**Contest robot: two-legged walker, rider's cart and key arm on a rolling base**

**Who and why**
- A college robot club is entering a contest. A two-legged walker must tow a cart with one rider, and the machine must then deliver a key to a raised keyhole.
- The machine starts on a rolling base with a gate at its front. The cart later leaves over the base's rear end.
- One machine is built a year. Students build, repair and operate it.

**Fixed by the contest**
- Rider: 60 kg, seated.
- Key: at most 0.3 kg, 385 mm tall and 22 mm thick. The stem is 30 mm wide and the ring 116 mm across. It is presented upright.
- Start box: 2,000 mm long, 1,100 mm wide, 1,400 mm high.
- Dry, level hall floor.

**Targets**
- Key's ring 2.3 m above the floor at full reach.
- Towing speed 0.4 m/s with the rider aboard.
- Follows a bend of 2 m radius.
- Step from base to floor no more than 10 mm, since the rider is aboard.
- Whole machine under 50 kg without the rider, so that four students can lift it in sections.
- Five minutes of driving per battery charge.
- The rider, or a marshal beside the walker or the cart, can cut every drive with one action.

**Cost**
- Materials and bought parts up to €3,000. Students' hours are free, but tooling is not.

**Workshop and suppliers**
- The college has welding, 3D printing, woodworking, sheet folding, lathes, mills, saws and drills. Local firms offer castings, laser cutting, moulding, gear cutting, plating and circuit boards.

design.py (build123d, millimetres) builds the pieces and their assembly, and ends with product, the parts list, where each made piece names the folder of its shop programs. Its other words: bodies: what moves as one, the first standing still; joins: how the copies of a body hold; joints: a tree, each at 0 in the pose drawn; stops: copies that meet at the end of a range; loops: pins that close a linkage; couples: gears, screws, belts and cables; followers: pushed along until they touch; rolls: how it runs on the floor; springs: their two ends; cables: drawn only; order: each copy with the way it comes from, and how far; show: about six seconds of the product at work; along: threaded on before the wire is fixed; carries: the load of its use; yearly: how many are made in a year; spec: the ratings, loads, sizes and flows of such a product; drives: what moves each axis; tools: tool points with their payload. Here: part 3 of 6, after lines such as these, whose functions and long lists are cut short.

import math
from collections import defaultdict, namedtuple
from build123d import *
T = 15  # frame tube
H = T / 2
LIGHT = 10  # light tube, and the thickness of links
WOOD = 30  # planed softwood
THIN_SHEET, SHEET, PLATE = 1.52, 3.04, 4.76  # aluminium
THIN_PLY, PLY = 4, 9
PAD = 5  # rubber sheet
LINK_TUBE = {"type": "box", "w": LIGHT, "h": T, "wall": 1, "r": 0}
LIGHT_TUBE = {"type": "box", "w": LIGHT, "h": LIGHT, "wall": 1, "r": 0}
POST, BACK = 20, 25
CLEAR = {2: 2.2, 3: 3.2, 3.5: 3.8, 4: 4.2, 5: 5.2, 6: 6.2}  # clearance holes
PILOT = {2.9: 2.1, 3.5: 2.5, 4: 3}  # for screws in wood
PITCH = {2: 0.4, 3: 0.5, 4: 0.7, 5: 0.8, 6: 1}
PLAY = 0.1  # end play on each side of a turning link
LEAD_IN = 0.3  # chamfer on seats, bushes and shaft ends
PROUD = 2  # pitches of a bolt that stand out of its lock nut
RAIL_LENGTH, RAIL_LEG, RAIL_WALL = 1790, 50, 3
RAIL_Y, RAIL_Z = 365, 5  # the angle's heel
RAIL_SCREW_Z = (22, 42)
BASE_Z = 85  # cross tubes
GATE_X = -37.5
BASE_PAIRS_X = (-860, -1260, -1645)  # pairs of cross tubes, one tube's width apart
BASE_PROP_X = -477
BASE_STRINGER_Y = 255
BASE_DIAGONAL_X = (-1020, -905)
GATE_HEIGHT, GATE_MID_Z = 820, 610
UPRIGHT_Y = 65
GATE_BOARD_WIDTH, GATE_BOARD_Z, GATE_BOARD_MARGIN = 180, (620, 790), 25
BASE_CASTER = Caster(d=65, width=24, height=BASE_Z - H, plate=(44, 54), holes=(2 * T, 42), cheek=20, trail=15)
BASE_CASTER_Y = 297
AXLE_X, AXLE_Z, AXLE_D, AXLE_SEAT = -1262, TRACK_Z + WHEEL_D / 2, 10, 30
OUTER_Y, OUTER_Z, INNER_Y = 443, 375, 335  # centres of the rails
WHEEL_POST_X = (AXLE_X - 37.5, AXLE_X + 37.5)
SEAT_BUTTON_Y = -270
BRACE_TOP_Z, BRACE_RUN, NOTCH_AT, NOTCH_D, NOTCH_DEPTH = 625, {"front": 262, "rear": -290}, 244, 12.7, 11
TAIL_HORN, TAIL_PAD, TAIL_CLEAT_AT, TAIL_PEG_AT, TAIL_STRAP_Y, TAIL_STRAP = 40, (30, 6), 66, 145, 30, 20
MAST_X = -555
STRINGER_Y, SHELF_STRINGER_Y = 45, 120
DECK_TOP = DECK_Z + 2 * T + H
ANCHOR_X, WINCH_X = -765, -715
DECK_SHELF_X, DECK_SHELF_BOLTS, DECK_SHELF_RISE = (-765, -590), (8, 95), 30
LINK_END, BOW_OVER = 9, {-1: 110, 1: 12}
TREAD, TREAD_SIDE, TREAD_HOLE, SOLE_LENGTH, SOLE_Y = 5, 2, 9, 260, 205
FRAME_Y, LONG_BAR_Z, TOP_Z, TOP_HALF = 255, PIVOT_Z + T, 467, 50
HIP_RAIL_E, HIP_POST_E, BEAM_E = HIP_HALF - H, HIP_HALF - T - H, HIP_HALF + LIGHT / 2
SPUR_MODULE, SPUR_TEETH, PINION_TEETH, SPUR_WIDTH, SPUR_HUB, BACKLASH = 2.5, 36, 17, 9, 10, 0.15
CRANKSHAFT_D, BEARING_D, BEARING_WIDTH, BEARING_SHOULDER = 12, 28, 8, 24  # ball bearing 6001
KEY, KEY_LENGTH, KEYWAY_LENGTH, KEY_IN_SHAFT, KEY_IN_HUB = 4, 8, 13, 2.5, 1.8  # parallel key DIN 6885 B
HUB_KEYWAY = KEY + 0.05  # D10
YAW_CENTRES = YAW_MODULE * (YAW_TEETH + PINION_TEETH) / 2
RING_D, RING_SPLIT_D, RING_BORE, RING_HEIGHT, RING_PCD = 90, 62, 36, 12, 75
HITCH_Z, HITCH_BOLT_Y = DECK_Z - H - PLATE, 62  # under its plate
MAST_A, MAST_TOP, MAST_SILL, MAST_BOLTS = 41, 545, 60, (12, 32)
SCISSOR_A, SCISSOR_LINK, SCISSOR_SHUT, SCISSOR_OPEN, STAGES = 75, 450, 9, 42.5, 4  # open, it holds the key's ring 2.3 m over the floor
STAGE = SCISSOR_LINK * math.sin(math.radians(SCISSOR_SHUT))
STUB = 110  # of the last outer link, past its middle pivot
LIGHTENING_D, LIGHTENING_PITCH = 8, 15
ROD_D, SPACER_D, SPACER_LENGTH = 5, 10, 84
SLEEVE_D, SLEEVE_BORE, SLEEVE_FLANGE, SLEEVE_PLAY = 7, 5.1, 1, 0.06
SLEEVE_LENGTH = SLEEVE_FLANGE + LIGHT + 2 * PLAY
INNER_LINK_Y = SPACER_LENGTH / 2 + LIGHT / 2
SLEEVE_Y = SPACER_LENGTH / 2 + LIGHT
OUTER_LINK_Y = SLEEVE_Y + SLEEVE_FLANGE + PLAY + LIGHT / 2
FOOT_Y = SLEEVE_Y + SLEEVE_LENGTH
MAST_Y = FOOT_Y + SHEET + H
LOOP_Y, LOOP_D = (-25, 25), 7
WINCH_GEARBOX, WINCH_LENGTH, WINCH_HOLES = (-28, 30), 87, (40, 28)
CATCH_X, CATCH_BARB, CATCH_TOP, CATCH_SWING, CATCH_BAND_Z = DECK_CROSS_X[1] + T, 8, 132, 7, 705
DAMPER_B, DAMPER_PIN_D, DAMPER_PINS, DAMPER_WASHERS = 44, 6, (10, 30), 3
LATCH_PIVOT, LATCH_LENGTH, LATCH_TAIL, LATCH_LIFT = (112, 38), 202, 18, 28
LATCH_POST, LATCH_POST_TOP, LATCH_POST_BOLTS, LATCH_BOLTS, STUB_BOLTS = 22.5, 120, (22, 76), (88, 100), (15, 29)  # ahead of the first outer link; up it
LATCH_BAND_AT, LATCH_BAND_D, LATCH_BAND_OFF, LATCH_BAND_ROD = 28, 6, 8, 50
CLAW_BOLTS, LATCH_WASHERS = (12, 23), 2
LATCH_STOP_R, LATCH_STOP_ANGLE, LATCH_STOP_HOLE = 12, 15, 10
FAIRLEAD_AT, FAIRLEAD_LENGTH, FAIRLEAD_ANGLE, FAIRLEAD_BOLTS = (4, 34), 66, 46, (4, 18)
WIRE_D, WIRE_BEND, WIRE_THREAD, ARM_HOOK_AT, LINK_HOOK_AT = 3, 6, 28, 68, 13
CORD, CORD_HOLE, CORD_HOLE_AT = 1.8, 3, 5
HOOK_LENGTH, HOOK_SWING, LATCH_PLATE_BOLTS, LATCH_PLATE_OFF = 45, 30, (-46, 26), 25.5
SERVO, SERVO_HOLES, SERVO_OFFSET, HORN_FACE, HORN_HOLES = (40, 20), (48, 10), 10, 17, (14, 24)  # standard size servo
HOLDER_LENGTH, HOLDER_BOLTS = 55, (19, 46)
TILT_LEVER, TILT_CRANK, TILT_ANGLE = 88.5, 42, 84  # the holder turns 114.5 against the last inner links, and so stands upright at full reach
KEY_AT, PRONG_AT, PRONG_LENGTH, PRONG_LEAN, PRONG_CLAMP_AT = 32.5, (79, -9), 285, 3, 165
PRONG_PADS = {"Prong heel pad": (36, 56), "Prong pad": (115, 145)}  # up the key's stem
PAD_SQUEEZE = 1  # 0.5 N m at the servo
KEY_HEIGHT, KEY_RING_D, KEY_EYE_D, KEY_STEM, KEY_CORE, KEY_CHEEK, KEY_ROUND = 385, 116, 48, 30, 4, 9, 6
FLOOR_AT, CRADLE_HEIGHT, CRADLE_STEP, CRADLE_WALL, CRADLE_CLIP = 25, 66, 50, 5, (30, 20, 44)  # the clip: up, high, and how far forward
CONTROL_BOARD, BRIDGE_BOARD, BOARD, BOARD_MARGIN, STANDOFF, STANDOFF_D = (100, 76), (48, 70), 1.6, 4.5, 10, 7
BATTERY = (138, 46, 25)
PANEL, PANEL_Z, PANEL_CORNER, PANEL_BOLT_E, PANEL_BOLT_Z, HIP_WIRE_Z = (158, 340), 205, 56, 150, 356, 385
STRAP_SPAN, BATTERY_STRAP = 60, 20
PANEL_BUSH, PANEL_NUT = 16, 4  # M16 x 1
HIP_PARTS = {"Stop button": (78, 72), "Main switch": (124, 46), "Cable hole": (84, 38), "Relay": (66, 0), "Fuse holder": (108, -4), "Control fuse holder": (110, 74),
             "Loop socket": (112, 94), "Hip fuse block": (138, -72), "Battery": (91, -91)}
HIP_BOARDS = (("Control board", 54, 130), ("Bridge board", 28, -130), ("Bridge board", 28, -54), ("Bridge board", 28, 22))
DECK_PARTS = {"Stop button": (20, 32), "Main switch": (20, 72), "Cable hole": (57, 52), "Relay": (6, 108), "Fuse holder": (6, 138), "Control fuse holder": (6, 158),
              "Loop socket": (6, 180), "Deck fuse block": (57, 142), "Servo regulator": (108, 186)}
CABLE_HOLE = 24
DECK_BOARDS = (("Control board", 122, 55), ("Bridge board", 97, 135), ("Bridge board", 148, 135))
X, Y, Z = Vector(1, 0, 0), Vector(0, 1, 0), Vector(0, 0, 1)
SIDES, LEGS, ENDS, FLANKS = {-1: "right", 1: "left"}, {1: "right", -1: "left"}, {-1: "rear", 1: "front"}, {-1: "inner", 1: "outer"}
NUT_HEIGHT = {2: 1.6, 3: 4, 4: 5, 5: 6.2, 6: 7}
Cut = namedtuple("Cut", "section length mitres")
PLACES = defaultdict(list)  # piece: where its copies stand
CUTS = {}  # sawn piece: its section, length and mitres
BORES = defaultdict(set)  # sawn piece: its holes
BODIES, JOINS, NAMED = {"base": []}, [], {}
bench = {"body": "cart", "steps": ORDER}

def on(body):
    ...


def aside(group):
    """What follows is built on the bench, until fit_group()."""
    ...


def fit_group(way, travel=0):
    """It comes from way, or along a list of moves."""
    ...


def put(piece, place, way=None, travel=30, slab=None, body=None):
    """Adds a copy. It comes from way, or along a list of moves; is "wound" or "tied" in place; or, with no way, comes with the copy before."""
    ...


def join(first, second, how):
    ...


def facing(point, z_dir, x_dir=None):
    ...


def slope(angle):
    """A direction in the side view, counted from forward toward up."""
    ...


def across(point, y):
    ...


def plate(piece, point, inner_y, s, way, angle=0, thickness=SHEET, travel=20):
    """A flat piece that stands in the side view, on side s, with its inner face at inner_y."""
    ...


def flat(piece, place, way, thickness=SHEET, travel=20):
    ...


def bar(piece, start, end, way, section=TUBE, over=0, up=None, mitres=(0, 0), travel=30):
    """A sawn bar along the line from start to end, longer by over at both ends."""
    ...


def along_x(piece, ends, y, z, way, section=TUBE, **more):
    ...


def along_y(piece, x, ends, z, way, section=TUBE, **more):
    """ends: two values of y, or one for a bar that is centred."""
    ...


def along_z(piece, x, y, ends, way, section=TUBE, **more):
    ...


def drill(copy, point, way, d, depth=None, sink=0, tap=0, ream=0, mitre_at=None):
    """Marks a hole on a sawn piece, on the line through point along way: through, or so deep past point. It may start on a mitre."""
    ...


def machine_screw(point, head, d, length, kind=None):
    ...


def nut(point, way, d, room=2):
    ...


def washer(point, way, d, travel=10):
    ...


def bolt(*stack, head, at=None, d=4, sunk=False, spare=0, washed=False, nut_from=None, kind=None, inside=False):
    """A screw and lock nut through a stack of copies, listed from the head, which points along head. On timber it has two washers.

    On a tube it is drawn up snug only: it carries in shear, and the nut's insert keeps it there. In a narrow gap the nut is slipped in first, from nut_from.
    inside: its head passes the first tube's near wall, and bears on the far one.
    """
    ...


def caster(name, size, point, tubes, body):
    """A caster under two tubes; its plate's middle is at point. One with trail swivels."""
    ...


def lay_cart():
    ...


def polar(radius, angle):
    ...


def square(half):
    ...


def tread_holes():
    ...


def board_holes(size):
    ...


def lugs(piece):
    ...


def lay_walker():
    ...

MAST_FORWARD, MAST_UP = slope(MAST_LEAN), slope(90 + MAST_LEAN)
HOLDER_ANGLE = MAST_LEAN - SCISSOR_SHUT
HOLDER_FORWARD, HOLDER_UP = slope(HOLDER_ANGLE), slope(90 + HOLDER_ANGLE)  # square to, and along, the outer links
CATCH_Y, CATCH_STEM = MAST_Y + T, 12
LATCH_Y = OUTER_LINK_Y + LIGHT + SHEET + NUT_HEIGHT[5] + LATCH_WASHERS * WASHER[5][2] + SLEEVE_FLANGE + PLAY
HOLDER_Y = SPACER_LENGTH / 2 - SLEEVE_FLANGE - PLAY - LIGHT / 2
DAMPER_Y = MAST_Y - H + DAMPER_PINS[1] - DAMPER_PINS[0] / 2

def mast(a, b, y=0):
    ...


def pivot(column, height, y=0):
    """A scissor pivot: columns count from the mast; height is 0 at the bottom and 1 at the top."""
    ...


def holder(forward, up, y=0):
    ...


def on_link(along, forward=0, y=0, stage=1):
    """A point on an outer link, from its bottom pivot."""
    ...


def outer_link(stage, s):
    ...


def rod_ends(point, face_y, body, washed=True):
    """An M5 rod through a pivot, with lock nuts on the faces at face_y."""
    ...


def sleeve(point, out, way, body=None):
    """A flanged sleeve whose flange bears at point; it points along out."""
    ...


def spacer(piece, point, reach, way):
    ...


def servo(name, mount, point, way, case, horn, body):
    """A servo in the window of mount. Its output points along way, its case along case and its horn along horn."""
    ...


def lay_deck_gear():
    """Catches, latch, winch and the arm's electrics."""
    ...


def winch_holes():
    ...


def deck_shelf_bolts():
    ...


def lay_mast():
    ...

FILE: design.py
def lighten(link):
    """A row of holes from each end pivot toward the middle one, their rims broken on both faces."""
    count = int((SCISSOR_LINK / 2 - 20) / LIGHTENING_PITCH) - 1
    for k in range(count):
        for along in (25 + k * LIGHTENING_PITCH, SCISSOR_LINK - 25 - k * LIGHTENING_PITCH):
            for s in SIDES:
                drill(link, link.at(LINK_END + along), Y * s, LIGHTENING_D, sink=LIGHTENING_D + 2 * LEAD_IN)


def wire_hook(piece, tube, point, way):
    """Its threaded end passes through a tube at point, between two nuts, and runs on along way. Spare rubber loops hang on it."""
    drill(tube, point, way, CLEAR[WIRE_D])
    put("Nut M3", facing(point + way * H, way, Y.cross(way)), way, 10)
    put(piece, facing(point, -Y, way), way, 2 * T)
    nut(point - way * H, -way, WIRE_D, 4)


def lay_stack_latch(s, link):
    """A short post ahead of the first outer link. Its upper gusset carries the latch arm, its lower one the raked stub that leads the trip cord."""
    on(outer_link(1, s))
    out, y, face = Y * s, s * OUTER_LINK_Y, OUTER_LINK_Y + LIGHT / 2
    aside(f"latch post {SIDES[s]}")
    post = bar("Latch post", on_link(0, LATCH_POST, y), on_link(LATCH_POST_TOP, LATCH_POST, y), Z, LIGHT_TUBE)
    gusset = plate("Latch gusset", on_link(*LATCH_PIVOT), face, s, out, HOLDER_ANGLE)
    foot = plate("Stub gusset", on_link(*FAIRLEAD_AT), face, s, out, HOLDER_ANGLE)
    for mount, along in ((gusset, LATCH_BOLTS[1]), *((foot, along) for along in STUB_BOLTS)):
        bolt(mount, post, head=out, at=on_link(along, LATCH_POST), d=3)
    inside = on_link(LATCH_BOLTS[0], LATCH_POST, y) - out * LIGHT / 2  # a threaded rod here stands out, to take the band
    drill(post, inside, out, CLEAR[3])
    put(f"Threaded rod M3x{LATCH_BAND_ROD}", facing(inside - out * (NUT_HEIGHT[3] + PROUD * PITCH[3]), -out), -out, LATCH_BAND_ROD)
    nut(inside, -out, 3)
    nut(inside + out * (LIGHT + SHEET), out, 3, LATCH_BAND_ROD)
    root, run = on_link(*FAIRLEAD_AT, s * (face + SHEET + LIGHT / 2)), slope(FAIRLEAD_ANGLE)
    fairlead = bar("Fairlead", root - run * 6, root + run * FAIRLEAD_LENGTH, out, LIGHT_TUBE)
    for along in FAIRLEAD_BOLTS:
        bolt(fairlead, foot, head=out, at=root + run * along, d=3)
    eye, up = fairlead.at(FAIRLEAD_LENGTH, 0, -LIGHT / 2), fairlead.frame.z_dir
    drill(fairlead, eye, up, STANDOFF_D + PLAY)
    join(put("Standoff", facing(eye, up), up, 12), fairlead, "glue")  # a nylon bush for the cord
    point = on_link(*LATCH_PIVOT, y=s * (face + SHEET))
    # The M3 screw stands in a wide hole of the arm, and ends its swing both ways.
    for d, length, spot in ((3, 20, point + slope(LATCH_STOP_ANGLE) * LATCH_STOP_R), (5, 30, point)):
        machine_screw(spot - out * SHEET, -out, d, length)
        nut(spot, out, d, 22)
    fit_group(out, 30)
    for along in LATCH_POST_BOLTS:
        put("Standoff", facing(on_link(along, H, y), HOLDER_FORWARD), out, 15)
        bolt(link, post, head=-HOLDER_FORWARD, at=on_link(along, 0, y), d=3)
    point += out * NUT_HEIGHT[5]
    for _ in range(LATCH_WASHERS):
        point = washer(point, out, 5, 22)
    sleeve(point, out, out)
    on(f"stack latch {SIDES[s]}")
    aside(bench["body"])
    arm = along_x("Latch arm", (point.X - LATCH_TAIL, point.X + LATCH_LENGTH), s * LATCH_Y, point.Z, Z, LINK_TUBE)
    drill(arm, point, Y, SLEEVE_D, ream=SLEEVE_D)
    drill(arm, point + X * LATCH_STOP_R, Y, LATCH_STOP_HOLE)
    drill(arm, arm.at(CORD_HOLE_AT), Z, CORD_HOLE)
    claw = plate("Latch claw", LATCH_PIN + Z * (H + 2), LATCH_Y + LIGHT / 2, s, out)
    for x in CLAW_BOLTS:
        bolt(arm, claw, head=-out, at=(LATCH_PIN.X + x, 0, point.Z), d=3)
    bolt(arm, head=-out, at=point + X * LATCH_BAND_AT, d=3, spare=8)
    fit_group(out, 25)
    on(outer_link(1, s))
    nut(washer(point + out * SLEEVE_LENGTH, out, 5), out, 5, 5)
    NAMED["stack latch", s] = arm, fairlead


def lay_scissor():
    """Each pair of inner links is a rigid ladder; the outer links turn on sleeves on its rods."""
    rods = {(0, 0): "mast"}
    for stage in range(1, STAGES + 1):
        rods |= {point: f"inner links {stage}" for point in ((stage - 1, 1), (stage - 0.5, 0.5), (stage, 0))}
    for s in SIDES:
        sleeve(pivot(0, 1, s * SLEEVE_Y), Y * s, -Y * s, rods[0, 1])
        for stage in range(1, STAGES + 1):
            on(outer_link(stage, s))
            piece = {1: "First outer link", STAGES: "Last outer link"}.get(stage, "Hook link" if (stage, s) == (2, -1) else "Perforated outer link")
            length, y = SCISSOR_LINK / 2 + STUB if stage == STAGES else SCISSOR_LINK, s * OUTER_LINK_Y
            link = bar(piece, on_link(0, 0, y, stage), on_link(length, 0, y, stage), MAST_FORWARD, LINK_TUBE, over=LINK_END)
            for point in ((stage - 1, 0), (stage - 0.5, 0.5), (stage, 1))[:2 if stage == STAGES else 3]:
                drill(link, pivot(*point), Y, SLEEVE_D, ream=SLEEVE_D)
                sleeve(pivot(*point, s * SLEEVE_Y), Y * s, -Y * s, rods[point])
            if stage == 1:
                first = link
            elif stage < STAGES:
                lighten(link)
                if piece == "Hook link":
                    wire_hook("Link hook", link, on_link(LINK_HOOK_AT, 0, y, stage), HOLDER_FORWARD)
            else:
                bolt(link, head=Y * s, at=on_link(length, stage=stage))
                drill(link, LATCH_PIN, Y, CLEAR[4])
                machine_screw(across(LATCH_PIN, y - s * LIGHT / 2), -Y * s, 4, 40)
                put("Nut M4", facing(across(LATCH_PIN, y + s * LIGHT / 2), Y * s, X), Y * s, 32)
                NAMED["last outer link"] = link
        lay_stack_latch(s, first)
    on("mast")
    spacer("Base spacer", pivot(0, 0), SLEEVE_Y, MAST_FORWARD)
    rod_ends(pivot(0, 0), FOOT_Y + SHEET, rods.pop((0, 0)), washed=False)
    links = {}
    for stage in range(1, STAGES + 1):
        on(f"inner links {stage}")
        piece = {1: "First inner link", STAGES: "Last inner link"}.get(stage, "Perforated inner link")
        for s in SIDES:
            links[s] = bar(piece, pivot(stage - 1, 1, s * INNER_LINK_Y), pivot(stage, 0, s * INNER_LINK_Y), [-Y * s * 2 * LIGHT, MAST_FORWARD * 300], LINK_TUBE, over=LINK_END)
            for point in (point for point, body in rods.items() if body == bench["body"]):
                drill(links[s], pivot(*point), Y, CLEAR[ROD_D])
            if 1 < stage < STAGES:
                lighten(links[s])
    del rods[STAGES, 0]  # this one comes with the key's holder
    for point, body in rods.items():
        on(body)
        spacer("Pivot spacer", pivot(*point), SPACER_LENGTH / 2, MAST_FORWARD)
        rod_ends(pivot(*point), FOOT_Y, body)
    on("stack latch right")
    wire_hook("Arm hook", NAMED["stack latch", -1][0], on_link(*LATCH_PIVOT, y=-LATCH_Y) + X * ARM_HOOK_AT, -Z)


def lay_mast_latch():
    on("mast latch")
    hook = flat("Mast latch", facing(across(HOOK_AXIS, LATCH_SERVO_Y + HORN_FACE + SHEET), -Y, MAST_FORWARD), [Y * 5, MAST_FORWARD * 15, -Z * 100])
    for up in HORN_HOLES:
        machine_screw(hook.at(0, up), Y, 3, 6)


def tilt_pins():
    """The tilt link's pins: on the left last outer link, and on the holder."""
    crank = polar(TILT_CRANK, TILT_ANGLE)
    return on_link(SCISSOR_LINK / 2 + TILT_LEVER, stage=STAGES), holder(crank.X, crank.Y)


def lay_tilt_link():
    """Beside the left last inner link. As the scissor opens it turns the holder forward, by as much as mast and links turn it back."""
    (top, foot), inside, lever = tilt_pins(), HOLDER_Y - LIGHT / 2, outer_link(STAGES, 1)
    pins = ((top, -Y, OUTER_LINK_Y + LIGHT / 2, lever), (foot, Y, inside - SHEET, "holder"))
    flanges = [across(point, INNER_LINK_Y) - way * (LIGHT / 2 + PLAY + SLEEVE_FLANGE) for point, way, _, _ in pins]
    drill(NAMED["last outer link"], top, Y, CLEAR[ROD_D])
    on("tilt link")
    aside("tilt link")
    link = bar("Tilt link", across(top, INNER_LINK_Y), across(foot, INNER_LINK_Y), Z, LINK_TUBE, over=LINK_END)
    for flange, (point, way, _, body) in zip(flanges, pins):
        drill(link, point, Y, SLEEVE_D, ream=SLEEVE_D)
        sleeve(flange, way, -way, body)
    fit_group(HOLDER_FORWARD, 150)
    on("holder")
    spacer("Tilt spacer", foot, (inside, flanges[1].Y), HOLDER_UP)
    for flange, (point, way, head_y, body), length in zip(flanges, pins, (30, 35)):
        on(body)
        machine_screw(across(point, head_y), -way, ROD_D, length)
        nut(washer(flange + way * SLEEVE_LENGTH, way, ROD_D), way, ROD_D, 5)


def lay_holder():
    """The key stands in a cradle of light tubes that hangs on the scissor's last rod; the prong's pads press it there."""
    ladder, inside, arms = f"inner links {STAGES}", HOLDER_Y - LIGHT / 2, {}
    aside("holder")
    for s in SIDES:
        on("holder")
        arms[s] = bar("Holder arm", holder(-LINK_END, 0, s * HOLDER_Y), holder(HOLDER_LENGTH, 0, s * HOLDER_Y), Z, LINK_TUBE)
        drill(arms[s], holder(0, 0), Y, SLEEVE_D, ream=SLEEVE_D)
        sleeve(holder(0, 0, s * SPACER_LENGTH / 2), -Y * s, Y * s, ladder)
    gusset = plate("Holder gusset", holder(0, 0), inside - SHEET, 1, -Y, HOLDER_ANGLE, travel=10)
    reach = STRINGER_Y + T + H
    floor = bar("Holder floor", holder(FLOOR_AT, -T, -reach), holder(FLOOR_AT, -T, reach), -HOLDER_UP, up=HOLDER_UP)
    point = holder(*PRONG_AT, inside - 2 * SHEET)
    prong_up = slope(90 + HOLDER_ANGLE - PRONG_LEAN)
    mount = plate("Key servo plate", point, point.Y, 1, HOLDER_FORWARD, HOLDER_ANGLE)
    for forward in HOLDER_BOLTS:
        bolt(mount, gusset, arms[1], head=-Y, at=holder(forward, 0))
    servo("key servo", mount, point, -Y, HOLDER_UP, prong_up, "prong")
    for s in SIDES:
        bolt(arms[s], floor, head=HOLDER_UP)
    fit_group(HOLDER_FORWARD, 100)
    on(ladder)
    spacer("Holder spacer", holder(0, 0), SPACER_LENGTH / 2 - SLEEVE_LENGTH, -HOLDER_UP)
    rod_ends(holder(0, 0), SLEEVE_Y, ladder)
    lay_tilt_link()
    aside("cradle")
    back = FLOOR_AT - H - LIGHT / 2
    post = bar("Cradle post", holder(back, -T - H), holder(back, CRADLE_HEIGHT), HOLDER_UP, LIGHT_TUBE)
    steps = {s: bar("Cradle step", *(holder(forward, LIGHT / 2 - H, s * LIGHT) for forward in (back - LIGHT / 2, CRADLE_STEP)), HOLDER_UP, LIGHT_TUBE) for s in SIDES}
    bolt(steps[1], post, steps[-1], head=Y, d=3)
    join(put("Cradle clip", facing(holder(0, CRADLE_CLIP[0]), HOLDER_UP, HOLDER_FORWARD), HOLDER_UP), post, "glue")
    fit_group(HOLDER_UP, 40)
    bolt(post, floor, head=-HOLDER_FORWARD, d=3)
    aside("key")
    foot = holder(KEY_AT, LIGHT - H)
    core = put("Key core", facing(across(foot, KEY_CORE / 2), -Y, HOLDER_FORWARD), Z)
    for s in SIDES:
        cheek = put("Key cheek", facing(across(foot, s * KEY_CORE / 2), Y * s, HOLDER_FORWARD * -s), Y * s)
        join(cheek, core, "glue")
        join(cheek, steps[s], "rests")
    fit_group(HOLDER_UP, CRADLE_HEIGHT)
    on("prong")
    root = point - Y * (HORN_FACE + LIGHT / 2)
    prong = bar("Prong", root - prong_up * LIGHT, root + prong_up * PRONG_LENGTH, HOLDER_FORWARD, LIGHT_TUBE, travel=15)
    for up in HORN_HOLES:
        drill(prong, root + prong_up * up, Y, CLEAR[3])
        machine_screw(root + prong_up * up - Y * LIGHT / 2, -Y, 3, 14)
    for piece in PRONG_PADS:
        join(put(piece, facing(holder(0, 0, LIGHT), -Y, HOLDER_FORWARD), HOLDER_UP), prong, "glue")
    back, spot = prong.frame.z_dir, root + prong_up * PRONG_CLAMP_AT
    cross = bar("Prong cross", spot + back * LIGHT - Y * T, spot + back * LIGHT + Y * T, back, LIGHT_TUBE, up=back, travel=10)
    bolt(prong, cross, head=-back, d=3)
    spot += prong_up * LIGHT - Y * LIGHT
    bolt(bar("Prong clip", spot + back * T, spot - back * H, -Y, LIGHT_TUBE), prong, head=-Y, d=3)
    join(put("Prong cap", facing(root + prong_up * PRONG_LENGTH, prong_up, Y), prong_up), prong, "press")


def latch_band(s):
    """The rod and the screw that it pulls together, to keep the latch arm down."""
    y = s * (LATCH_Y + LIGHT / 2 + LATCH_BAND_OFF)
    return on_link(LATCH_BOLTS[0], LATCH_POST, y), on_link(*LATCH_PIVOT, y) + X * LATCH_BAND_AT


def lay_rubber():
    """Knotted round the spacers, or hooked on, last of all."""
    for column in range(1, STAGES):
        for y in LOOP_Y:
            loop = put("Rubber loop", facing(pivot(column, 0, y), -Y, MAST_FORWARD), "wound", body=f"inner links {column}")
            SPRINGS.append({"copy": loop.name, "from": [f"inner links {column}", pivot(column, 0, y)], "to": [f"inner links {column + 1}", pivot(column, 1, y)]})
    for s, side in SIDES.items():
        band = put("Catch band", facing((CATCH_X, s * MAST_Y, CATCH_BAND_Z), Z * s, X), "wound", body="cart")
        SPRINGS.append({"copy": band.name, "from": ["cart", band.at(0, -H)], "to": [f"catch {side}", band.at(0, T + CATCH_STEM / 2)]})
        start, end = latch_band(s)
        band = put("Latch band", facing(start, -Y, end - start), "wound", body=outer_link(1, s))
        SPRINGS.append({"copy": band.name, "from": [outer_link(1, s), start], "to": [f"stack latch {side}", end]})
    strap = put("Rubber strap", Pos(NAMED["strap foot"]), "tied", body="cart")  # its snap hooks clip into the eyes
    SPRINGS.append({"copy": strap.name, "from": ["cart", NAMED["strap foot"]], "to": ["mast", NAMED["strap head"]]})


# ---- The base: two rails on six casters, and the gate
def lay_base():
    on("base")
    post_y, stringer_z = RAIL_Y - H, BASE_Z - T
    pairs, posts, inside = {}, {s: [] for s in SIDES}, RAIL_Y - T - H
    levels = {"Gate sill": BASE_Z, "Gate mid tube": GATE_MID_Z, "Gate top tube": GATE_HEIGHT - T - H}
    for middle in (GATE_X, *BASE_PAIRS_X):
        gate = middle == GATE_X
        for k in (-1, 1):
            x = middle + k * T
            tubes = [along_y(f"{name} {'front' if k > 0 else 'rear'}", x, RAIL_Y + T, z, Z) for name, z in levels.items()] if gate else [along_y("Base cross tube", x, RAIL_Y, BASE_Z, Z)]
            pairs.setdefault(middle, []).append(tubes)
            for s in SIDES:
                post = along_z("Gate post" if gate else "Base post", x + k * T, s * post_y, (RAIL_Z, GATE_HEIGHT if gate else BASE_Z + H), X * k)
                posts[s].append(post)
                for tube in tubes:
                    bolt(*((post, tube) if k > 0 else (tube, post)), head=X, nut_from=Y * s if k > 0 else None)
            if gate and k < 0:
                uprights = [along_z("Gate upright", x - T, s * UPRIGHT_Y, (BASE_Z - H, GATE_HEIGHT - T), -X) for s in SIDES]
                board_copy = flat("Gate board", facing((x - T - H, 0, GATE_BOARD_Z[0]), -X, Z), -X, PLY)
                for upright in uprights:
                    for tube in tubes:
                        bolt(tube, upright, head=X)
                    for z in (GATE_BOARD_Z[0] + GATE_BOARD_MARGIN, GATE_BOARD_Z[1] - GATE_BOARD_MARGIN):
                        bolt(board_copy, upright, head=-X, at=(0, upright.at().Y, z))
    inner = {}
    for s, side in SIDES.items():
        out, gate_posts = Y * s, posts[s][:2]
        ends = (GATE_X - 2 * T - H, GATE_X + 2 * T + H)
        heights = (BASE_Z + T, GATE_MID_Z - T, GATE_HEIGHT - H)
        ties = [[along_x("Gate sill tie" if z == heights[0] else "Gate tie", ends, s * (post_y + k * T), z, out * k, travel=15) for k in (1, -1)] for z in heights]
        corners = ((gate_posts[0], heights[1]), (gate_posts[1], heights[0]))
        braces = [bar("Gate brace", *((post.at().X, s * (post_y + 2 * k * T), z) for post, z in corners), way, over=H)
                  for k, way in ((1, out), (-1, [Z * 3, -X * 150]))]
        for post in gate_posts:
            for z, (outer_tie, inner_tie) in zip(heights, ties):
                stack = (outer_tie, post, inner_tie)
                bolt(*((braces[0], *stack, braces[1]) if (post, z) in corners else stack), head=out, at=(post.at().X, 0, z))
        stringer = along_x("Base stringer", (BASE_PAIRS_X[-1] - T - H, GATE_X + T + H), s * inside, stringer_z, -Z)
        inner[s] = along_x("Inner stringer", (BASE_PAIRS_X[-1] - T - H, BASE_PAIRS_X[0] + T + H), s * BASE_STRINGER_Y, stringer_z, -Z)
        for middle, (rear, front) in pairs.items():
            if middle == GATE_X:
                bolt(ties[0][1], rear[0], stringer, head=Z, at=(GATE_X - T, s * inside, 0))
            else:
                bolt(rear[0], stringer, head=Z)
                bolt(front[0], inner[s], head=Z)
            if middle != BASE_PAIRS_X[1]:
                caster("Base caster", BASE_CASTER, Vector(middle, s * BASE_CASTER_Y, BASE_CASTER.height), (rear[0], front[0]), f"base wheel {len(PLACES['Base caster plate']) + 1}")
        prop = along_z("Base prop", BASE_PROP_X, s * post_y, (RAIL_Z, BASE_Z + H), out)
        bolt(prop, stringer, head=out)
        piece = f"Base rail {side}"
        CUTS[piece] = Cut({"type": "angle", "w": RAIL_LEG, "h": RAIL_LEG, "wall": RAIL_WALL}, RAIL_LENGTH, (0, 0))
        rail = put(piece, facing((-RAIL_LENGTH * (s > 0), s * RAIL_Y, RAIL_Z), Z, X * s), out, slab=((0, 0, 0), (RAIL_LENGTH, RAIL_WALL, RAIL_LEG)))
        for post in (*posts[s], prop):
            for z in RAIL_SCREW_Z:
                bolt(rail, post, head=out, at=(post.at().X, 0, z), d=3, sunk=True)
    diagonal = bar("Base diagonal", *((x, s * BASE_STRINGER_Y, BASE_Z) for x, s in zip(BASE_DIAGONAL_X, SIDES)), Z, over=LIGHT)
    for s in SIDES:
        bolt(diagonal, inner[s], head=Z)


SPRINGS = []
LATCH_SERVO_Y = H - STRINGER_Y + LATCH_PLATE_OFF + SHEET
HOOK_AXIS = mast(SCISSOR_A + (STAGES - 1) * STAGE, -HOOK_LENGTH)
DAMPER_EYES = Vector(ANCHOR_X, DAMPER_Y, DECK_TOP - H), mast(MAST_A, DAMPER_B, DAMPER_Y)
LATCH_PIN = on_link((on_link(*LATCH_PIVOT).Z - H - 2 - pivot(STAGES - 1, 0).Z) / HOLDER_UP.Z, stage=STAGES)

lay_walker()
aside("cart")
lay_cart()
fit_group(Z, 600)
on("cart")
for tube in NAMED["mid_tubes"]:
    for side in SIDES:
        bolt(NAMED["hitch plate"], tube, head=-Z, at=(tube.at().X, side * HITCH_BOLT_Y, 0), nut_from=X if tube.at().X > MAST_X else -X, kind="Cap screw")
lay_deck_gear()
lay_mast()
lay_scissor()
lay_holder()
lay_mast_latch()
aside("base")
lay_base()
fit_group(X, RAIL_LENGTH)
lay_rubber()


# ======================================================================================================== pieces
LOW = (Align.CENTER, Align.CENTER, Align.MIN)


def sawn(piece):
    """A length of stock along x, with its mitres and the holes that the layout marked."""
    section, length, mitres = CUTS[piece]
    w, h, wall = section.get("w"), section.get("h"), section.get("wall")
    spare = 4 * w if any(mitres) else 0
    with BuildPart() as stock:
        with BuildSketch(Plane.YZ.offset(-spare)):
            if section["type"] == "angle":
                Polygon((0, 0), (w, 0), (w, wall), (wall, wall), (wall, h), (0, h), align=None)
            elif w:
                Rectangle(w, h)
            else:
                Circle(section["d"] / 2)
            if section["type"] == "box":
                Rectangle(w - 2 * wall, h - 2 * wall, mode=Mode.SUBTRACT)
            if section["type"] == "tube":
                Circle(section["d"] / 2 - wall, mode=Mode.SUBTRACT)
        extrude(amount=length + 2 * spare)
        if spare:
            for x, angle, keep in zip((0, length), mitres, (Keep.TOP, Keep.BOTTOM)):
                split(bisect_by=Plane((x, 0, 0), z_dir=polar(1, -angle)), keep=keep)
        rows = defaultdict(list)
        for hole in sorted(BORES[piece]):
            rows[hole.d, hole.depth, hole.sink].append(Plane(hole.at, z_dir=-Vector(hole.along)))
        for (d, depth, sink), mouths in rows.items():
            with Locations(*mouths):
                Hole(d / 2, depth)
                if sink:
                    CounterSinkHole(d / 2, sink / 2, sink / 2, counter_sink_angle=90)
    return stock.part

def turned(*profile):
    """A solid of revolution about z, from (radius, z) corners."""
    with BuildPart() as part:
        with BuildSketch(Plane.XZ):
            Polygon(*profile, align=None)
        revolve(axis=Axis.Z)
    return part.part


def ring(outer_d, bore, height, z=0):
    return turned((bore / 2, z), (outer_d / 2, z), (outer_d / 2, z + height), (bore / 2, z + height))


def hull(*circles):
    """A face with the outline that a string takes round circles (x, y, radius), listed anticlockwise."""
    corners = []
    for (x0, y0, r0), (x1, y1, r1) in zip(circles, circles[1:] + circles[:1]):
        step = Vector(x1 - x0, y1 - y0)
        out = polar(1, math.degrees(math.atan2(step.Y, step.X) - math.acos((r0 - r1) / step.length)))
        corners += [Vector(x0, y0) + out * r0, Vector(x1, y1) + out * r1]
    with BuildLine() as outline:
        for k, (_, _, radius) in enumerate(circles[1:] + circles[:1]):
            start, end = corners[2 * k], corners[2 * k + 1]
            Line(start, end)
            TangentArc(end, corners[(2 * k + 2) % len(corners)], tangent=end - start)
    return Face(Wire(outline.edges()))


def cut_flat(outline, thickness, *holes):
    """A flat piece on z = 0. holes: pairs of places and a diameter."""
    with BuildPart() as part:
        with BuildSketch():
            add(outline)
            for spots, d in holes:
                with Locations(*spots):
                    Circle(d / 2, mode=Mode.SUBTRACT)
        extrude(amount=thickness)
    return part.part


def polygon(*corners, radius=0):
    with BuildSketch() as sketch:
        Polygon(*corners, align=None)
        if radius:
            fillet(sketch.vertices(), radius)
    return sketch.sketch


def box_outline(x, y, radius=0):
    return polygon((x[0], y[0]), (x[1], y[0]), (x[1], y[1]), (x[0], y[1]), radius=radius)


def involute_outline(module, teeth, first_tooth):
    """A 20 degree spur gear with its backlash; first_tooth is an angle."""
    pitch = module * teeth / 2
    base, root, tip = pitch * math.cos(math.radians(20)), pitch - 1.25 * module, pitch + module

    def half(radius):
        involute = lambda angle: math.tan(angle) - angle
        return math.degrees((math.pi * module / 2 - BACKLASH) / (2 * pitch) + involute(math.radians(20)) - involute(math.acos(min(base / radius, 1))))

    radii = [max(base, root) + (tip - max(base, root)) * (k / 4) ** 1.5 for k in range(5)]
    edges = []
    for k in range(teeth):
        middle, after = first_tooth + 360 * k / teeth, first_tooth + 360 * (k + 1) / teeth
        edges += [Edge.make_spline([polar(r, middle + side * half(r)) for r in radii]) for side in (-1, 1)]
        if root < base:
            edges += [Edge.make_line(polar(root, middle + side * half(root)), polar(base, middle + side * half(root))) for side in (-1, 1)]
        edges.append(Edge.make_three_point_arc(polar(tip, middle - half(tip)), polar(tip, middle), polar(tip, middle + half(tip))))
        edges.append(Edge.make_three_point_arc(polar(root, middle + half(root)), polar(root, (middle + after) / 2), polar(root, after - half(root))))
    return Face(Wire(edges))


def keyed_bore():
    """A crankshaft's bore with its keyway toward +x."""
    with BuildSketch() as bore:
        Circle(CRANKSHAFT_D / 2)
        Rectangle(CRANKSHAFT_D / 2 + KEY_IN_HUB, HUB_KEYWAY, align=(Align.MIN, Align.CENTER))
    return bore.sketch


def radial_hole(z, d=4, way=1, length=40):
    """The cutter for a set screw's hole, from the z axis along x."""
    return Solid.make_cylinder(d / 2, length, Plane((0, 0, z), z_dir=(way, 0, 0)))


# ---- Sawn and drilled
def make_hip_rail():
    """The spine's lower chord; it carries a crank block."""
    return sawn("Hip rail")


def make_hip_rear_post():
    """A pair joins the spine's rails to the rear A-frame."""
    return sawn("Hip rear post")


def make_hip_rear_long_bar():
    """The foot of the rear A-frame; it lies on the cross bars."""
    return sawn("Hip rear long bar")


def make_hip_second_bar():
    """Stacked under an A-frame's top bar."""
    return sawn("Hip second bar")


def make_hip_top_bar():
    """The top of an A-frame; both beams lie on it."""
    return sawn("Hip top bar")


def make_hip_packer():
    """Between an A-frame's two short bars."""
    return sawn("Hip packer")


def make_hip_diagonal():
    """From an A-frame's top bar down to the end of its long bar."""
    return sawn("Hip diagonal")


def make_hip_front_post():
    """A pair joins the spine's rails to the front A-frame, and carries the panel."""
    return sawn("Hip front post")


def make_hip_front_long_bar():
    """The foot of the front A-frame; it lies on the cross bars, and carries the panel."""
    return sawn("Hip front long bar")


def make_hip_beam():
    """The spine's upper chord; it carries the gear plates, the steadies and the guide block."""
    return sawn("Hip beam")


def make_spine_rear_brace():
    """From a rail up to a beam; a pair holds the chain's slipper."""
    return sawn("Spine rear brace")


def make_chain_slipper():
    """Acetal, drilled off centre. It is turned on its bolt until the chain is taut, and the bolt clamps it there."""
    return sawn("Chain slipper")


def make_spine_front_brace():
    """From a rail up to a beam."""
    return sawn("Spine front brace")


def make_spine_packer():
    """Between a beam and a brace; square, so that it bears on both tubes' corners."""
    return sawn("Spine packer")


def make_jack_spacer():
    """Between the lead screw's bearing and its coupling, so that the screw can pull."""
    return sawn("Jack spacer")


def make_motor_riser():
    """A pair lies on the guide block and a steady, under a motor's box."""
    return sawn("Motor riser")


def make_riser_shoe():
    """Ties the ends of two risers."""
    return sawn("Riser shoe")


def make_motor_rail_right():
    """Beside both motors' cheeks; it carries their plates and the park sensor."""
    return sawn("Motor rail right")


def make_motor_rail_left():
    """Beside both motors' cheeks; it carries their plates."""
    return sawn("Motor rail left")


def make_driven_rake_link():
    """Crank pin, knee and top pivot lie in one line."""
    return sawn("Driven rake link")


def make_driven_rake_back():
    """Deepens the driven link."""
    return sawn("Driven rake back")


def make_rocker():
    """The upright from a ground pivot to a knee, with a bush at each end."""
    return sawn("Rocker")


def make_front_rake_link():
    """From a front knee to the top pivot."""
    return sawn("Front rake link")


def make_front_rake_back():
    """Deepens a front link, and carries both ties."""
    return sawn("Front rake back")


def make_bow_bar():
    """Joins two knees, and keeps their rockers parallel."""
    return sawn("Bow bar")


def make_toe_bar_right():
    """Joins the right leg's posts, and carries its soles."""
    return sawn("Toe bar right")


def make_sole():
    """A bar foot; its tread is glued on."""
    return sawn("Sole")


def make_leg_rear_post_right():
    """Hangs on a rear top pivot, and stands beside a toe bar."""
    return sawn("Leg rear post right")


def make_leg_front_post_right():
    """Hangs on a front top pivot, and stands beside a toe bar."""
    return sawn("Leg front post right")


def make_leg_brace_right():
    """From a rear post's foot up to a front post, behind the bow bar."""
    return sawn("Leg brace right")


def make_leg_rail():
    """Joins a rear and a front post under the top bars."""
    return sawn("Leg rail")


def make_leg_top_bar():
    """Joins an inner and an outer post under their lugs."""
    return sawn("Leg top bar")


def make_leg_tie():
    """Joins an inner and an outer post at the foot."""
    return sawn("Leg tie")


def make_leg_lug():
    """Sets a raked link off its post, and lengthens the seat of the top pin."""
    return sawn("Leg lug")


def make_rear_rake_link():
    """From the outer rear knee to the top pivot and past it."""
    return sawn("Rear rake link")


def make_rear_rake_back():
    """Deepens the outer rear link, under its horn and stubs."""
    return sawn("Rear rake back")


def make_rake_stub():
    """Across the outer rear link, on its horn."""
    return sawn("Rake stub")


def make_rake_cap():
    """Across the outer rear link at its top pivot, whose bush goes through it."""
    return sawn("Rake cap")


def make_rake_tie():
    """Joins an inner and an outer raked link, so that they turn as one."""
    return sawn("Rake tie")


def make_hip_cross_bar():
    """Joins the ends of the long bars, and holds a leg's outer ground pivots."""
    return sawn("Hip cross bar")


def make_foot_bearer():
    """A pair is screwed under the ankle's wheel, and carries the toe bars."""
    return sawn("Foot bearer")


def make_toe_bar_left():
    """Hangs on the foot bearers, and carries the left soles."""
    return sawn("Toe bar left")


def make_ankle_sill():
    """Joins the left leg's posts, and carries the ankle's plate."""
    return sawn("Ankle sill")


def make_leg_rear_post_left():
    """Hangs on a rear top pivot, and ends at the ankle."""
    return sawn("Leg rear post left")


def make_leg_front_post_left():
    """Hangs on a front top pivot, and ends at the ankle."""
    return sawn("Leg front post left")


def make_leg_brace_left():
    """From a rear post's foot up to a front post, behind the bow bar."""
    return sawn("Leg brace left")


def make_rear_cross_timber():
    """Between the outer rails, at the cart's tail."""
    return sawn("Rear cross timber")


def make_front_cross_timber():
    """Between the outer rails, ahead of the wheels."""
    return sawn("Front cross timber")


def make_mid_cross_timber():
    """Between the inner rails, behind the axle."""
    return sawn("Mid cross timber")


def make_outer_rail_right():
    """Outside the wheel, from the tail to the caster tower."""
    return sawn("Outer rail right")


def make_inner_rail_right():
    """Inside the wheel; it lies on the cross timbers and carries the deck."""
    return sawn("Inner rail right")


def make_diagonal_timber():
    """From under an inner rail to the front cross timber."""
    return sawn("Diagonal timber")


def make_axle_stub():
    """Under the inner rail and its post; the axle's block hangs on it."""
    return sawn("Axle stub")


def make_axle_mid_stub():
    """Fills the gap between the other two."""
    return sawn("Axle mid stub")


def make_axle_tube():
    """Keeps the inner axle blocks apart."""
    return sawn("Axle tube")


def make_foot_post():
    """Drops from the front cross timber to the footrest."""
    return sawn("Foot post")


def make_rear_wheel_post_right():
    """Bolted to the outer rail; the rear seat beam lies on its top."""
    return sawn("Rear wheel post right")


def make_front_wheel_post_right():
    """Bolted to the outer rail; the front seat beam lies on its top."""
    return sawn("Front wheel post right")


def make_inner_post_right():
    """Props the front seat beam on the inner rail."""
    return sawn("Inner post right")


def make_outer_rail_left():
    """Outside the wheel, from the tail to the caster tower."""
    return sawn("Outer rail left")


def make_inner_rail_left():
    """Inside the wheel; it lies on the cross timbers and carries the deck."""
    return sawn("Inner rail left")


def make_rear_wheel_post_left():
    """Bolted to the outer rail; the rear seat beam lies on its top."""
    return sawn("Rear wheel post left")


def make_front_wheel_post_left():
    """Bolted to the outer rail; the front seat beam lies on its top."""
    return sawn("Front wheel post left")


def make_inner_post_left():
    """Props the front seat beam on the inner rail."""
    return sawn("Inner post left")


def make_footrest():
    """Across the foot posts. The rider sits astride, with a foot at each end of it."""
    return sawn("Footrest")


def make_footrest_cleat():
    """A mitred knee. It is bolted to the foot post well above that one's end, and the footrest is bolted up to it."""
    return sawn("Footrest cleat")


def make_footrest_block():
    """Widens the footrest's middle."""
    return sawn("Footrest block")


def make_front_seat_beam():
    """Spans both wheels."""
    return sawn("Front seat beam")


def make_seat_nose():
    """Edges the front seat beam between the tall posts."""
    return sawn("Seat nose")


def make_rear_seat_beam():
    """Spans both wheels."""
    return sawn("Rear seat beam")


def make_tall_post():
    """Carries the top bar."""
    return sawn("Tall post")


def make_front_brace_right():
    """From the front wheel post down to the outer rail, with a round-ended notch in the face toward the wheel."""
    with BuildPart() as brace:
        add(sawn("Front brace right"))
        with BuildSketch(Plane((NOTCH_AT, 0, -WOOD / 2), x_dir=Z, z_dir=Y)):
            SlotOverall(2 * NOTCH_DEPTH, NOTCH_D)
        extrude(amount=WOOD, both=True, mode=Mode.SUBTRACT)
    return brace.part


def make_rear_brace_right():
    """From the rear wheel post down to the outer rail."""
    return sawn("Rear brace right")


def make_long_stay():
    """From the tall post forward to the inner rail."""
    return sawn("Long stay")


def make_back_stay():
    """From the tall post back to the rear seat beam."""
    return sawn("Back stay")


def make_front_brace_left():
    """From the front wheel post down to the outer rail."""
    return sawn("Front brace left")


def make_rear_brace_left():
    """From the rear wheel post down to the outer rail."""
    return sawn("Rear brace left")


def make_top_bar():
    """The rider's handrail."""
    return sawn("Top bar")


def make_seat_edge():
    """Holds down one end of the seat."""
    return sawn("Seat edge")


def make_tail_timber():
    """From the rear to the mid cross timber, under the tail's stay."""
    return sawn("Tail timber")


def make_tail_shoe():
    """Holds the strut's pivot."""
    return sawn("Tail shoe")


def make_tail_bracket_right():
    """Behind the rear seat beam, with the tail's hinge and its stop."""
    return sawn("Tail bracket right")


def make_tail_bracket_left():
    """Behind the rear seat beam, with the tail's hinge and its stop."""
    return sawn("Tail bracket left")


def make_tail_root():
    """From the hinge to a tail arm."""
    return sawn("Tail root")


def make_tail_arm_right():
    """Rises from its root; it carries a horn and the cleat."""
    return sawn("Tail arm right")


def make_tail_horn():
    """Across the end of a tail arm."""
    return sawn("Tail horn")


def make_tail_arm_left():
    """Rises from its root; it carries a horn and the strap's peg."""
    return sawn("Tail arm left")


def make_tail_cleat():
    """Across the right tail arm."""
    return sawn("Tail cleat")


def make_tail_peg():
    """Reaches in from the left tail arm, for the strap."""
    return sawn("Tail peg")


def make_tail_tube():
    """Joins the two roots."""
    return sawn("Tail tube")


def make_tail_lug():
    """Under the tail tube; it takes the risers' top pivot."""
    return sawn("Tail lug")


def make_tail_strut():
    """The lower link of the stay; its heel runs on past the elbow."""
    return sawn("Tail strut")


def make_tail_riser():
    """A pair is the upper link of the stay."""
    return sawn("Tail riser")


def make_tail_stop():
    """Joins the risers; the strut's heel meets it 4 degrees past straight."""
    return sawn("Tail stop")


def make_outer_strip():
    """A pair stiffens each outer rail from below."""
    return sawn("Outer strip")


def make_inner_strip():
    """A pair stiffens each inner rail from below."""
    return sawn("Inner strip")


def make_cross_stub():
    """Under the strips, at the front cross timber."""
    return sawn("Cross stub")


def make_tower_arm():
    """Across the strips; each pair holds two tower posts and a riser."""
    return sawn("Tower arm")


def make_tower_riser():
    """From the tower arms up to the inner strips."""
    return sawn("Tower riser")


def make_tower_rear_post():
    """One of a caster tower's four legs."""
    return sawn("Tower rear post")


def make_tower_front_post():
    """One of a caster tower's four legs."""
    return sawn("Tower front post")


def make_tower_tie():
    """Joins the tower's legs at the top."""
    return sawn("Tower tie")


def make_tower_foot():
    """Joins the tower's legs at the bottom, and takes the caster."""
    return sawn("Tower foot")


def make_tower_brace():
    """The tower's outer diagonal."""
    return sawn("Tower brace")


def make_tower_inner_brace():
    """The tower's inner diagonal; it lies on the posts, where the turning walker clears it."""
    return sawn("Tower inner brace")


def make_tower_clip():
    """Across the tower's legs, over the feet."""
    return sawn("Tower clip")


def make_axle():
    """One bright bar through both hubs."""
    return sawn("Axle")


def make_deck_sill():
    """A pair joins the deck posts on each side."""
    return sawn("Deck sill")


def make_deck_post():
    """A pair straddles the inner rail at each corner of the deck."""
    return sawn("Deck post")


def make_deck_clamp():
    """Lies on the inner rail, and ties a pair of deck posts together."""
    return sawn("Deck clamp")


def make_deck_rear_tube():
    """Across the sills, at the rear posts."""
    return sawn("Deck rear tube")


def make_catch_tube():
    """Across the sills; it carries the mast's catches."""
    return sawn("Catch tube")


def make_deck_mid_tube():
    """Across the sills, under the mast; the hitch plate hangs on a pair."""
    return sawn("Deck mid tube")


def make_deck_front_tube():
    """Across the sills, at the front posts; the battery hangs under it."""
    return sawn("Deck front tube")


def make_deck_side_tube():
    """Lies on the cross tubes' ends."""
    return sawn("Deck side tube")


def make_deck_stringer_right():
    """Along the deck's middle; it carries the winch and the arm rest."""
    return sawn("Deck stringer right")


def make_deck_stringer_left():
    """Along the deck's middle; it carries the winch."""
    return sawn("Deck stringer left")


def make_shelf_stringer():
    """Carries the inner edge of the deck shelf."""
    return sawn("Shelf stringer")


def make_mast_cross_tube():
    """A pair carries the mast's hinge blocks."""
    return sawn("Mast cross tube")


def make_deck_rib():
    """From a side tube to a stringer, beside the steering motor."""
    return sawn("Deck rib")


def make_arm_rest():
    """Reaches forward under the folded scissor, with the latch servo; its end pushes the gate."""
    return sawn("Arm rest")


def make_deck_clasp():
    """Upright, between the ends of the mid tubes."""
    return sawn("Deck clasp")


def make_catch_post():
    """Carries a rubber pad beside the catch."""
    return sawn("Catch post")


def make_anchor_bar():
    """Takes the eye of the rubber strap, and the damper's rear pin in its left end."""
    return sawn("Anchor bar")


def make_arm_rest_post():
    """The key holder rests on its pad."""
    return sawn("Arm rest post")


def make_servo_spacer():
    """Sets the latch servo's plate off the arm rest."""
    return sawn("Servo spacer")


def make_shelf_leg():
    """Raises the deck shelf."""
    return sawn("Shelf leg")


def make_mast_tube():
    """The slider runs on it between two stop bolts; the left one takes the damper's front pin."""
    return sawn("Mast tube")


def make_hinge_spacer():
    """On the mast's hinge rod, between its feet."""
    return sawn("Hinge spacer")


def make_hinge_block():
    """Reamed for the sleeve of the mast's hinge."""
    return sawn("Hinge block")


def make_slider_tube():
    """Joins the two sliders."""
    return sawn("Slider tube")


def make_slider_tie():
    """Joins the ends of the slider tubes."""
    return sawn("Slider tie")


def make_mast_sill():
    """Ties the mast tubes at the foot."""
    return sawn("Mast sill")


def make_mast_head():
    """Ties the mast tubes at the top; it takes the strap's eye."""
    return sawn("Mast head")


def make_first_outer_link():
    """Reamed for three sleeves; it carries the stack latch."""
    return sawn("First outer link")


def make_hook_link():
    """A perforated outer link that also carries a wire hook."""
    return sawn("Hook link")


def make_perforated_outer_link():
    """Reamed for three sleeves, and lightened between them."""
    return sawn("Perforated outer link")


def make_last_outer_link():
    """Cut short past its middle pivot; it carries the stack latch's pin, and the left one the tilt link's."""
    return sawn("Last outer link")


def make_latch_post():
    """Stands ahead of the first outer link, and carries two gussets."""
    return sawn("Latch post")


def make_fairlead():
    """The raked stub; it leads the trip cord to the latch arm's tail."""
    return sawn("Fairlead")


def make_latch_arm():
    """Reaches across the folded stack and holds it shut."""
    return sawn("Latch arm")


def make_base_spacer():
    """On the scissor's fixed pivot."""
    return sawn("Base spacer")


def make_first_inner_link():
    """Clamped on three rods; its top rides on the slider."""
    return sawn("First inner link")


def make_perforated_inner_link():
    """Clamped on three rods, and lightened between them."""
    return sawn("Perforated inner link")


def make_last_inner_link():
    """Clamped on three rods; the key holder hangs on the last."""
    return sawn("Last inner link")


def make_pivot_spacer():
    """Between the two planes of the scissor, on each rod."""
    return sawn("Pivot spacer")


def make_holder_arm():
    """Reamed for its sleeve on the scissor's last rod."""
    return sawn("Holder arm")


def make_holder_floor():
    """Under the holder arms; it carries the key's cradle."""
    return sawn("Holder floor")


def make_holder_spacer():
    """On the last rod, between the holder's sleeves; the winch cord is tied round it."""
    return sawn("Holder spacer")


def make_tilt_link():
    """Reamed for two sleeves."""
    return sawn("Tilt link")


def make_tilt_spacer():
    """Sets the tilt link's lower sleeve off the holder's gusset."""
    return sawn("Tilt spacer")


def make_cradle_post():
    """The key's stem leans on it."""
    return sawn("Cradle post")


def make_cradle_step():
    """The key stands on a pair."""
    return sawn("Cradle step")


def make_prong():
    """On the key servo's horn."""
    return sawn("Prong")


def make_prong_cross():
    """A short tube across the prong."""
    return sawn("Prong cross")


def make_prong_clip():
    """A short tube beside the prong."""
    return sawn("Prong clip")


def make_gate_sill_rear():
    """The gate's lowest cross tube; it takes two casters."""
    return sawn("Gate sill rear")


def make_gate_mid_tube_rear():
    """The gate's middle cross tube."""
    return sawn("Gate mid tube rear")


def make_gate_top_tube_rear():
    """The gate's top cross tube."""
    return sawn("Gate top tube rear")


def make_gate_post():
    """Stands inside a rail."""
    return sawn("Gate post")


def make_gate_upright():
    """A pair carries the gate's board."""
    return sawn("Gate upright")


def make_gate_sill_front():
    """The gate's lowest cross tube; it takes two casters."""
    return sawn("Gate sill front")


def make_gate_mid_tube_front():
    """The gate's middle cross tube."""
    return sawn("Gate mid tube front")


def make_gate_top_tube_front():
    """The gate's top cross tube."""
    return sawn("Gate top tube front")


def make_base_cross_tube():
    """In pairs, over the casters."""
    return sawn("Base cross tube")


def make_base_post():
    """Hangs a rail from a cross tube."""
    return sawn("Base post")


def make_gate_sill_tie():
    """Joins two gate posts over the sills."""
    return sawn("Gate sill tie")


def make_gate_tie():
    """Joins two gate posts under the mid tubes and at the top."""
    return sawn("Gate tie")


def make_gate_brace():
    """The diagonal between two gate posts."""
    return sawn("Gate brace")


def make_base_stringer():
    """Runs the base's length, inside the posts."""
    return sawn("Base stringer")


def make_inner_stringer():
    """Joins the rear pairs of cross tubes."""
    return sawn("Inner stringer")


def make_base_prop():
    """Holds a rail to the stringer, under the cart's caster."""
    return sawn("Base prop")


def make_base_rail_right():
    """The cart's wheels stand on its flat leg."""
    return sawn("Base rail right")


def make_base_rail_left():
    """The cart's wheels stand on its flat leg."""
    return sawn("Base rail left")


def make_base_diagonal():
    """Squares the base."""
    return sawn("Base diagonal")


# ---- Plywood
def make_seat():
    length, half = WHEEL_POST_X[1] - WHEEL_POST_X[0] + WOOD + T, INNER_Y - WOOD / 2
    screws = [(x, s * (half - LIGHT / 2)) for x in (WOOD / 2, length - WOOD) for s in SIDES]
    return cut_flat(box_outline((0, length), (-half, half)), THIN_PLY, (screws, CLEAR[3.5]), ([(AXLE_X - WHEEL_POST_X[0] + WOOD / 2, SEAT_BUTTON_Y)], PANEL_BUSH + 0.3))


def make_gate_board():
    height = GATE_BOARD_Z[1] - GATE_BOARD_Z[0]
    bolts = [(x, s * UPRIGHT_Y) for x in (GATE_BOARD_MARGIN, height - GATE_BOARD_MARGIN) for s in SIDES]
    return cut_flat(box_outline((0, height), (-GATE_BOARD_WIDTH / 2, GATE_BOARD_WIDTH / 2)), PLY, (bolts, CLEAR[4]))


def board_pilots(piece, x, y):
    return [Vector(x, y) + hole for hole in board_holes(CONTROL_BOARD if piece == "Control board" else BRIDGE_BOARD)], PILOT[2.9]


def switchgear_holes(spots):
    screws = [Vector(spot) + hole for piece, spot in spots.items() for hole in lugs(piece)]
    return ([spots["Stop button"], spots["Main switch"]], PANEL_BUSH + 0.3), (screws, PILOT[3.5]), ([spots["Cable hole"]], CABLE_HOLE)


def make_hip_panel():
    """x runs up; the top corners are cut to fit under the diagonals."""
    (high, wide), slot = PANEL, 7
    bolts = [(z - PANEL_Z, k * e) for z, e in ((LONG_BAR_Z, PANEL_BOLT_E), (LONG_BAR_Z, HIP_POST_E), (PANEL_BOLT_Z, HIP_POST_E)) for k in LEGS]
    stops = [Vector(HIP_PARTS["Battery"]) + Y * k * (BATTERY[0] + STANDOFF_D) / 2 for k in (-1, 1)]
    side = [(high, wide / 2 - PANEL_CORNER), (high - PANEL_CORNER, wide / 2), (0, wide / 2)]
    with BuildSketch() as blank:
        add(polygon(*side, *((x, -y) for x, y in side[::-1]), radius=3))
        with Locations(HIP_PARTS["Battery"]), GridLocations(BATTERY[1] + slot, STRAP_SPAN, 2, 2):
            Rectangle(slot, BATTERY_STRAP + 1, mode=Mode.SUBTRACT)
    return cut_flat(blank.sketch, PLY, (bolts, CLEAR[4]), (stops, PILOT[2.9]), *switchgear_holes(HIP_PARTS), *(board_pilots(*place) for place in HIP_BOARDS))


def make_deck_shelf():
    outline = box_outline((0, DECK_SHELF_X[1] - DECK_SHELF_X[0]), (0, deck_shelf_bolts()[-1].Y + H), 3)
    return cut_flat(outline, PLY, (deck_shelf_bolts(), CLEAR[4]), *switchgear_holes(DECK_PARTS), *(board_pilots(*place) for place in DECK_BOARDS))


# ---- Key: foam cheeks on a plywood core
def key_outline():
    with BuildSketch() as outline:
        Rectangle(KEY_STEM, KEY_HEIGHT - KEY_RING_D / 2, align=(Align.CENTER, Align.MIN))
        with Locations((0, KEY_HEIGHT - KEY_RING_D / 2)):
            Circle(KEY_RING_D / 2)
            Circle(KEY_EYE_D / 2, mode=Mode.SUBTRACT)
        fillet(outline.vertices().filter_by(lambda v: abs(abs(v.X) - KEY_STEM / 2) < 1e-3 and v.Y > 1), 10)
    return outline.sketch


def make_key_core():
    return cut_flat(key_outline(), KEY_CORE)


def make_key_cheek():
    with BuildPart() as cheek:
        extrude(key_outline(), amount=KEY_CHEEK)
        fillet(cheek.faces().sort_by(Axis.Z)[-1].edges().filter_by(lambda edge: edge.center().Y > 1), KEY_ROUND)
    return cheek.part


def make_cradle_clip():
    """Black foam, glued round the cradle's post; its jaws lie beside the key. With the prong away, the sinking cradle slides off the key's foot."""
    front, rear, half = FLOOR_AT - H, FLOOR_AT - H - LIGHT, KEY_CORE / 2 + KEY_CHEEK
    side = [(rear, LIGHT / 2), (front, LIGHT / 2), (front, half), (CRADLE_CLIP[2], half), (CRADLE_CLIP[2], half + CRADLE_WALL), (rear - CRADLE_WALL, half + CRADLE_WALL)]
    return cut_flat(polygon(*side, *((x, -y) for x, y in side[::-1])), CRADLE_CLIP[1])


def prong_pad(piece):
    """Soft foam, longer than the gap between prong and key."""
    lean = math.radians(PRONG_LEAN)
    back = lambda up: PRONG_AT[0] + (up - PRONG_AT[1]) * math.tan(lean) - LIGHT / 2 / math.cos(lean)
    (low, high), front = PRONG_PADS[piece], KEY_AT + KEY_STEM / 2 - PAD_SQUEEZE
    return cut_flat(polygon((front, low), (back(low), low), (back(high), high), (front, high)), 2 * LIGHT)


def make_prong_pad():
    return prong_pad("Prong pad")


def make_prong_heel_pad():
    """Holds the key's stem against the cradle's back."""
    return prong_pad("Prong heel pad")


def make_rest_pad():
    return cut_flat(box_outline((-H, H), (-H, H), 1), PAD)


def make_tail_pad():
    return cut_flat(box_outline((0, TAIL_PAD[1]), (-TAIL_PAD[0] / 2, TAIL_PAD[0] / 2), 1), 2 * LIGHT)


def make_tread():
    """A rubber channel round a sole, with holes for the screws' heads."""
    inside, half = BACK / 2, BACK / 2 + TREAD_SIDE
    with BuildPart() as channel:
        with BuildSketch(Plane.YZ):
            Polygon((-half, H - 2), (-half, -H - TREAD), (half, -H - TREAD), (half, H - 2), (inside, H - 2), (inside, -H), (-inside, -H), (-inside, H - 2), align=None)
        extrude(amount=SOLE_LENGTH)
        with Locations(*((x, 0, -H) for x in tread_holes())):
            Hole(TREAD_HOLE / 2, TREAD)
    return channel.part


# ---- Laser-cut aluminium
def yaw_screws():
    """The countersunk screws of a yaw plate: the ring's from above, the motor's from below. Each is a place and the way that its head faces."""
    return [(spot + Z * PLATE, Z) for spot in square(RING_PCD / math.sqrt(8))] + [(hole + X * YAW_CENTRES, -Z) for hole in winch_holes()]


def yaw_blank(bolts, heads=()):
    """Its origin is the ring's axis; the motor's shaft lies along x. heads: where it makes room for other screws."""
    rear, half, nose = -RING_D / 2, max(y for _, y in bolts) + LIGHT / 2, YAW_CENTRES + WINCH_HOLES[0] / 2 + H
    side = [(nose, 22), (max(x for x, _ in bolts) + H, half), (min(x for x, _ in bolts) - H, half), (rear - H / 2, RING_D / 4)]
    outline = polygon(*side, *((x, -y) for x, y in side[::-1]), radius=3)
    return cut_flat(outline, PLATE, (bolts, CLEAR[4]), ([(0, 0)], RING_BORE + 2), ([(YAW_CENTRES, 0), *heads], 10))


def yaw_plate(blank):
    with BuildPart() as part:
        add(blank)
        with Locations(*(Plane(spot, z_dir=way) for spot, way in yaw_screws())):
            CounterSinkHole(CLEAR[4] / 2, 2.24 * 4 / 2, PLATE, counter_sink_angle=90)
    return part.part
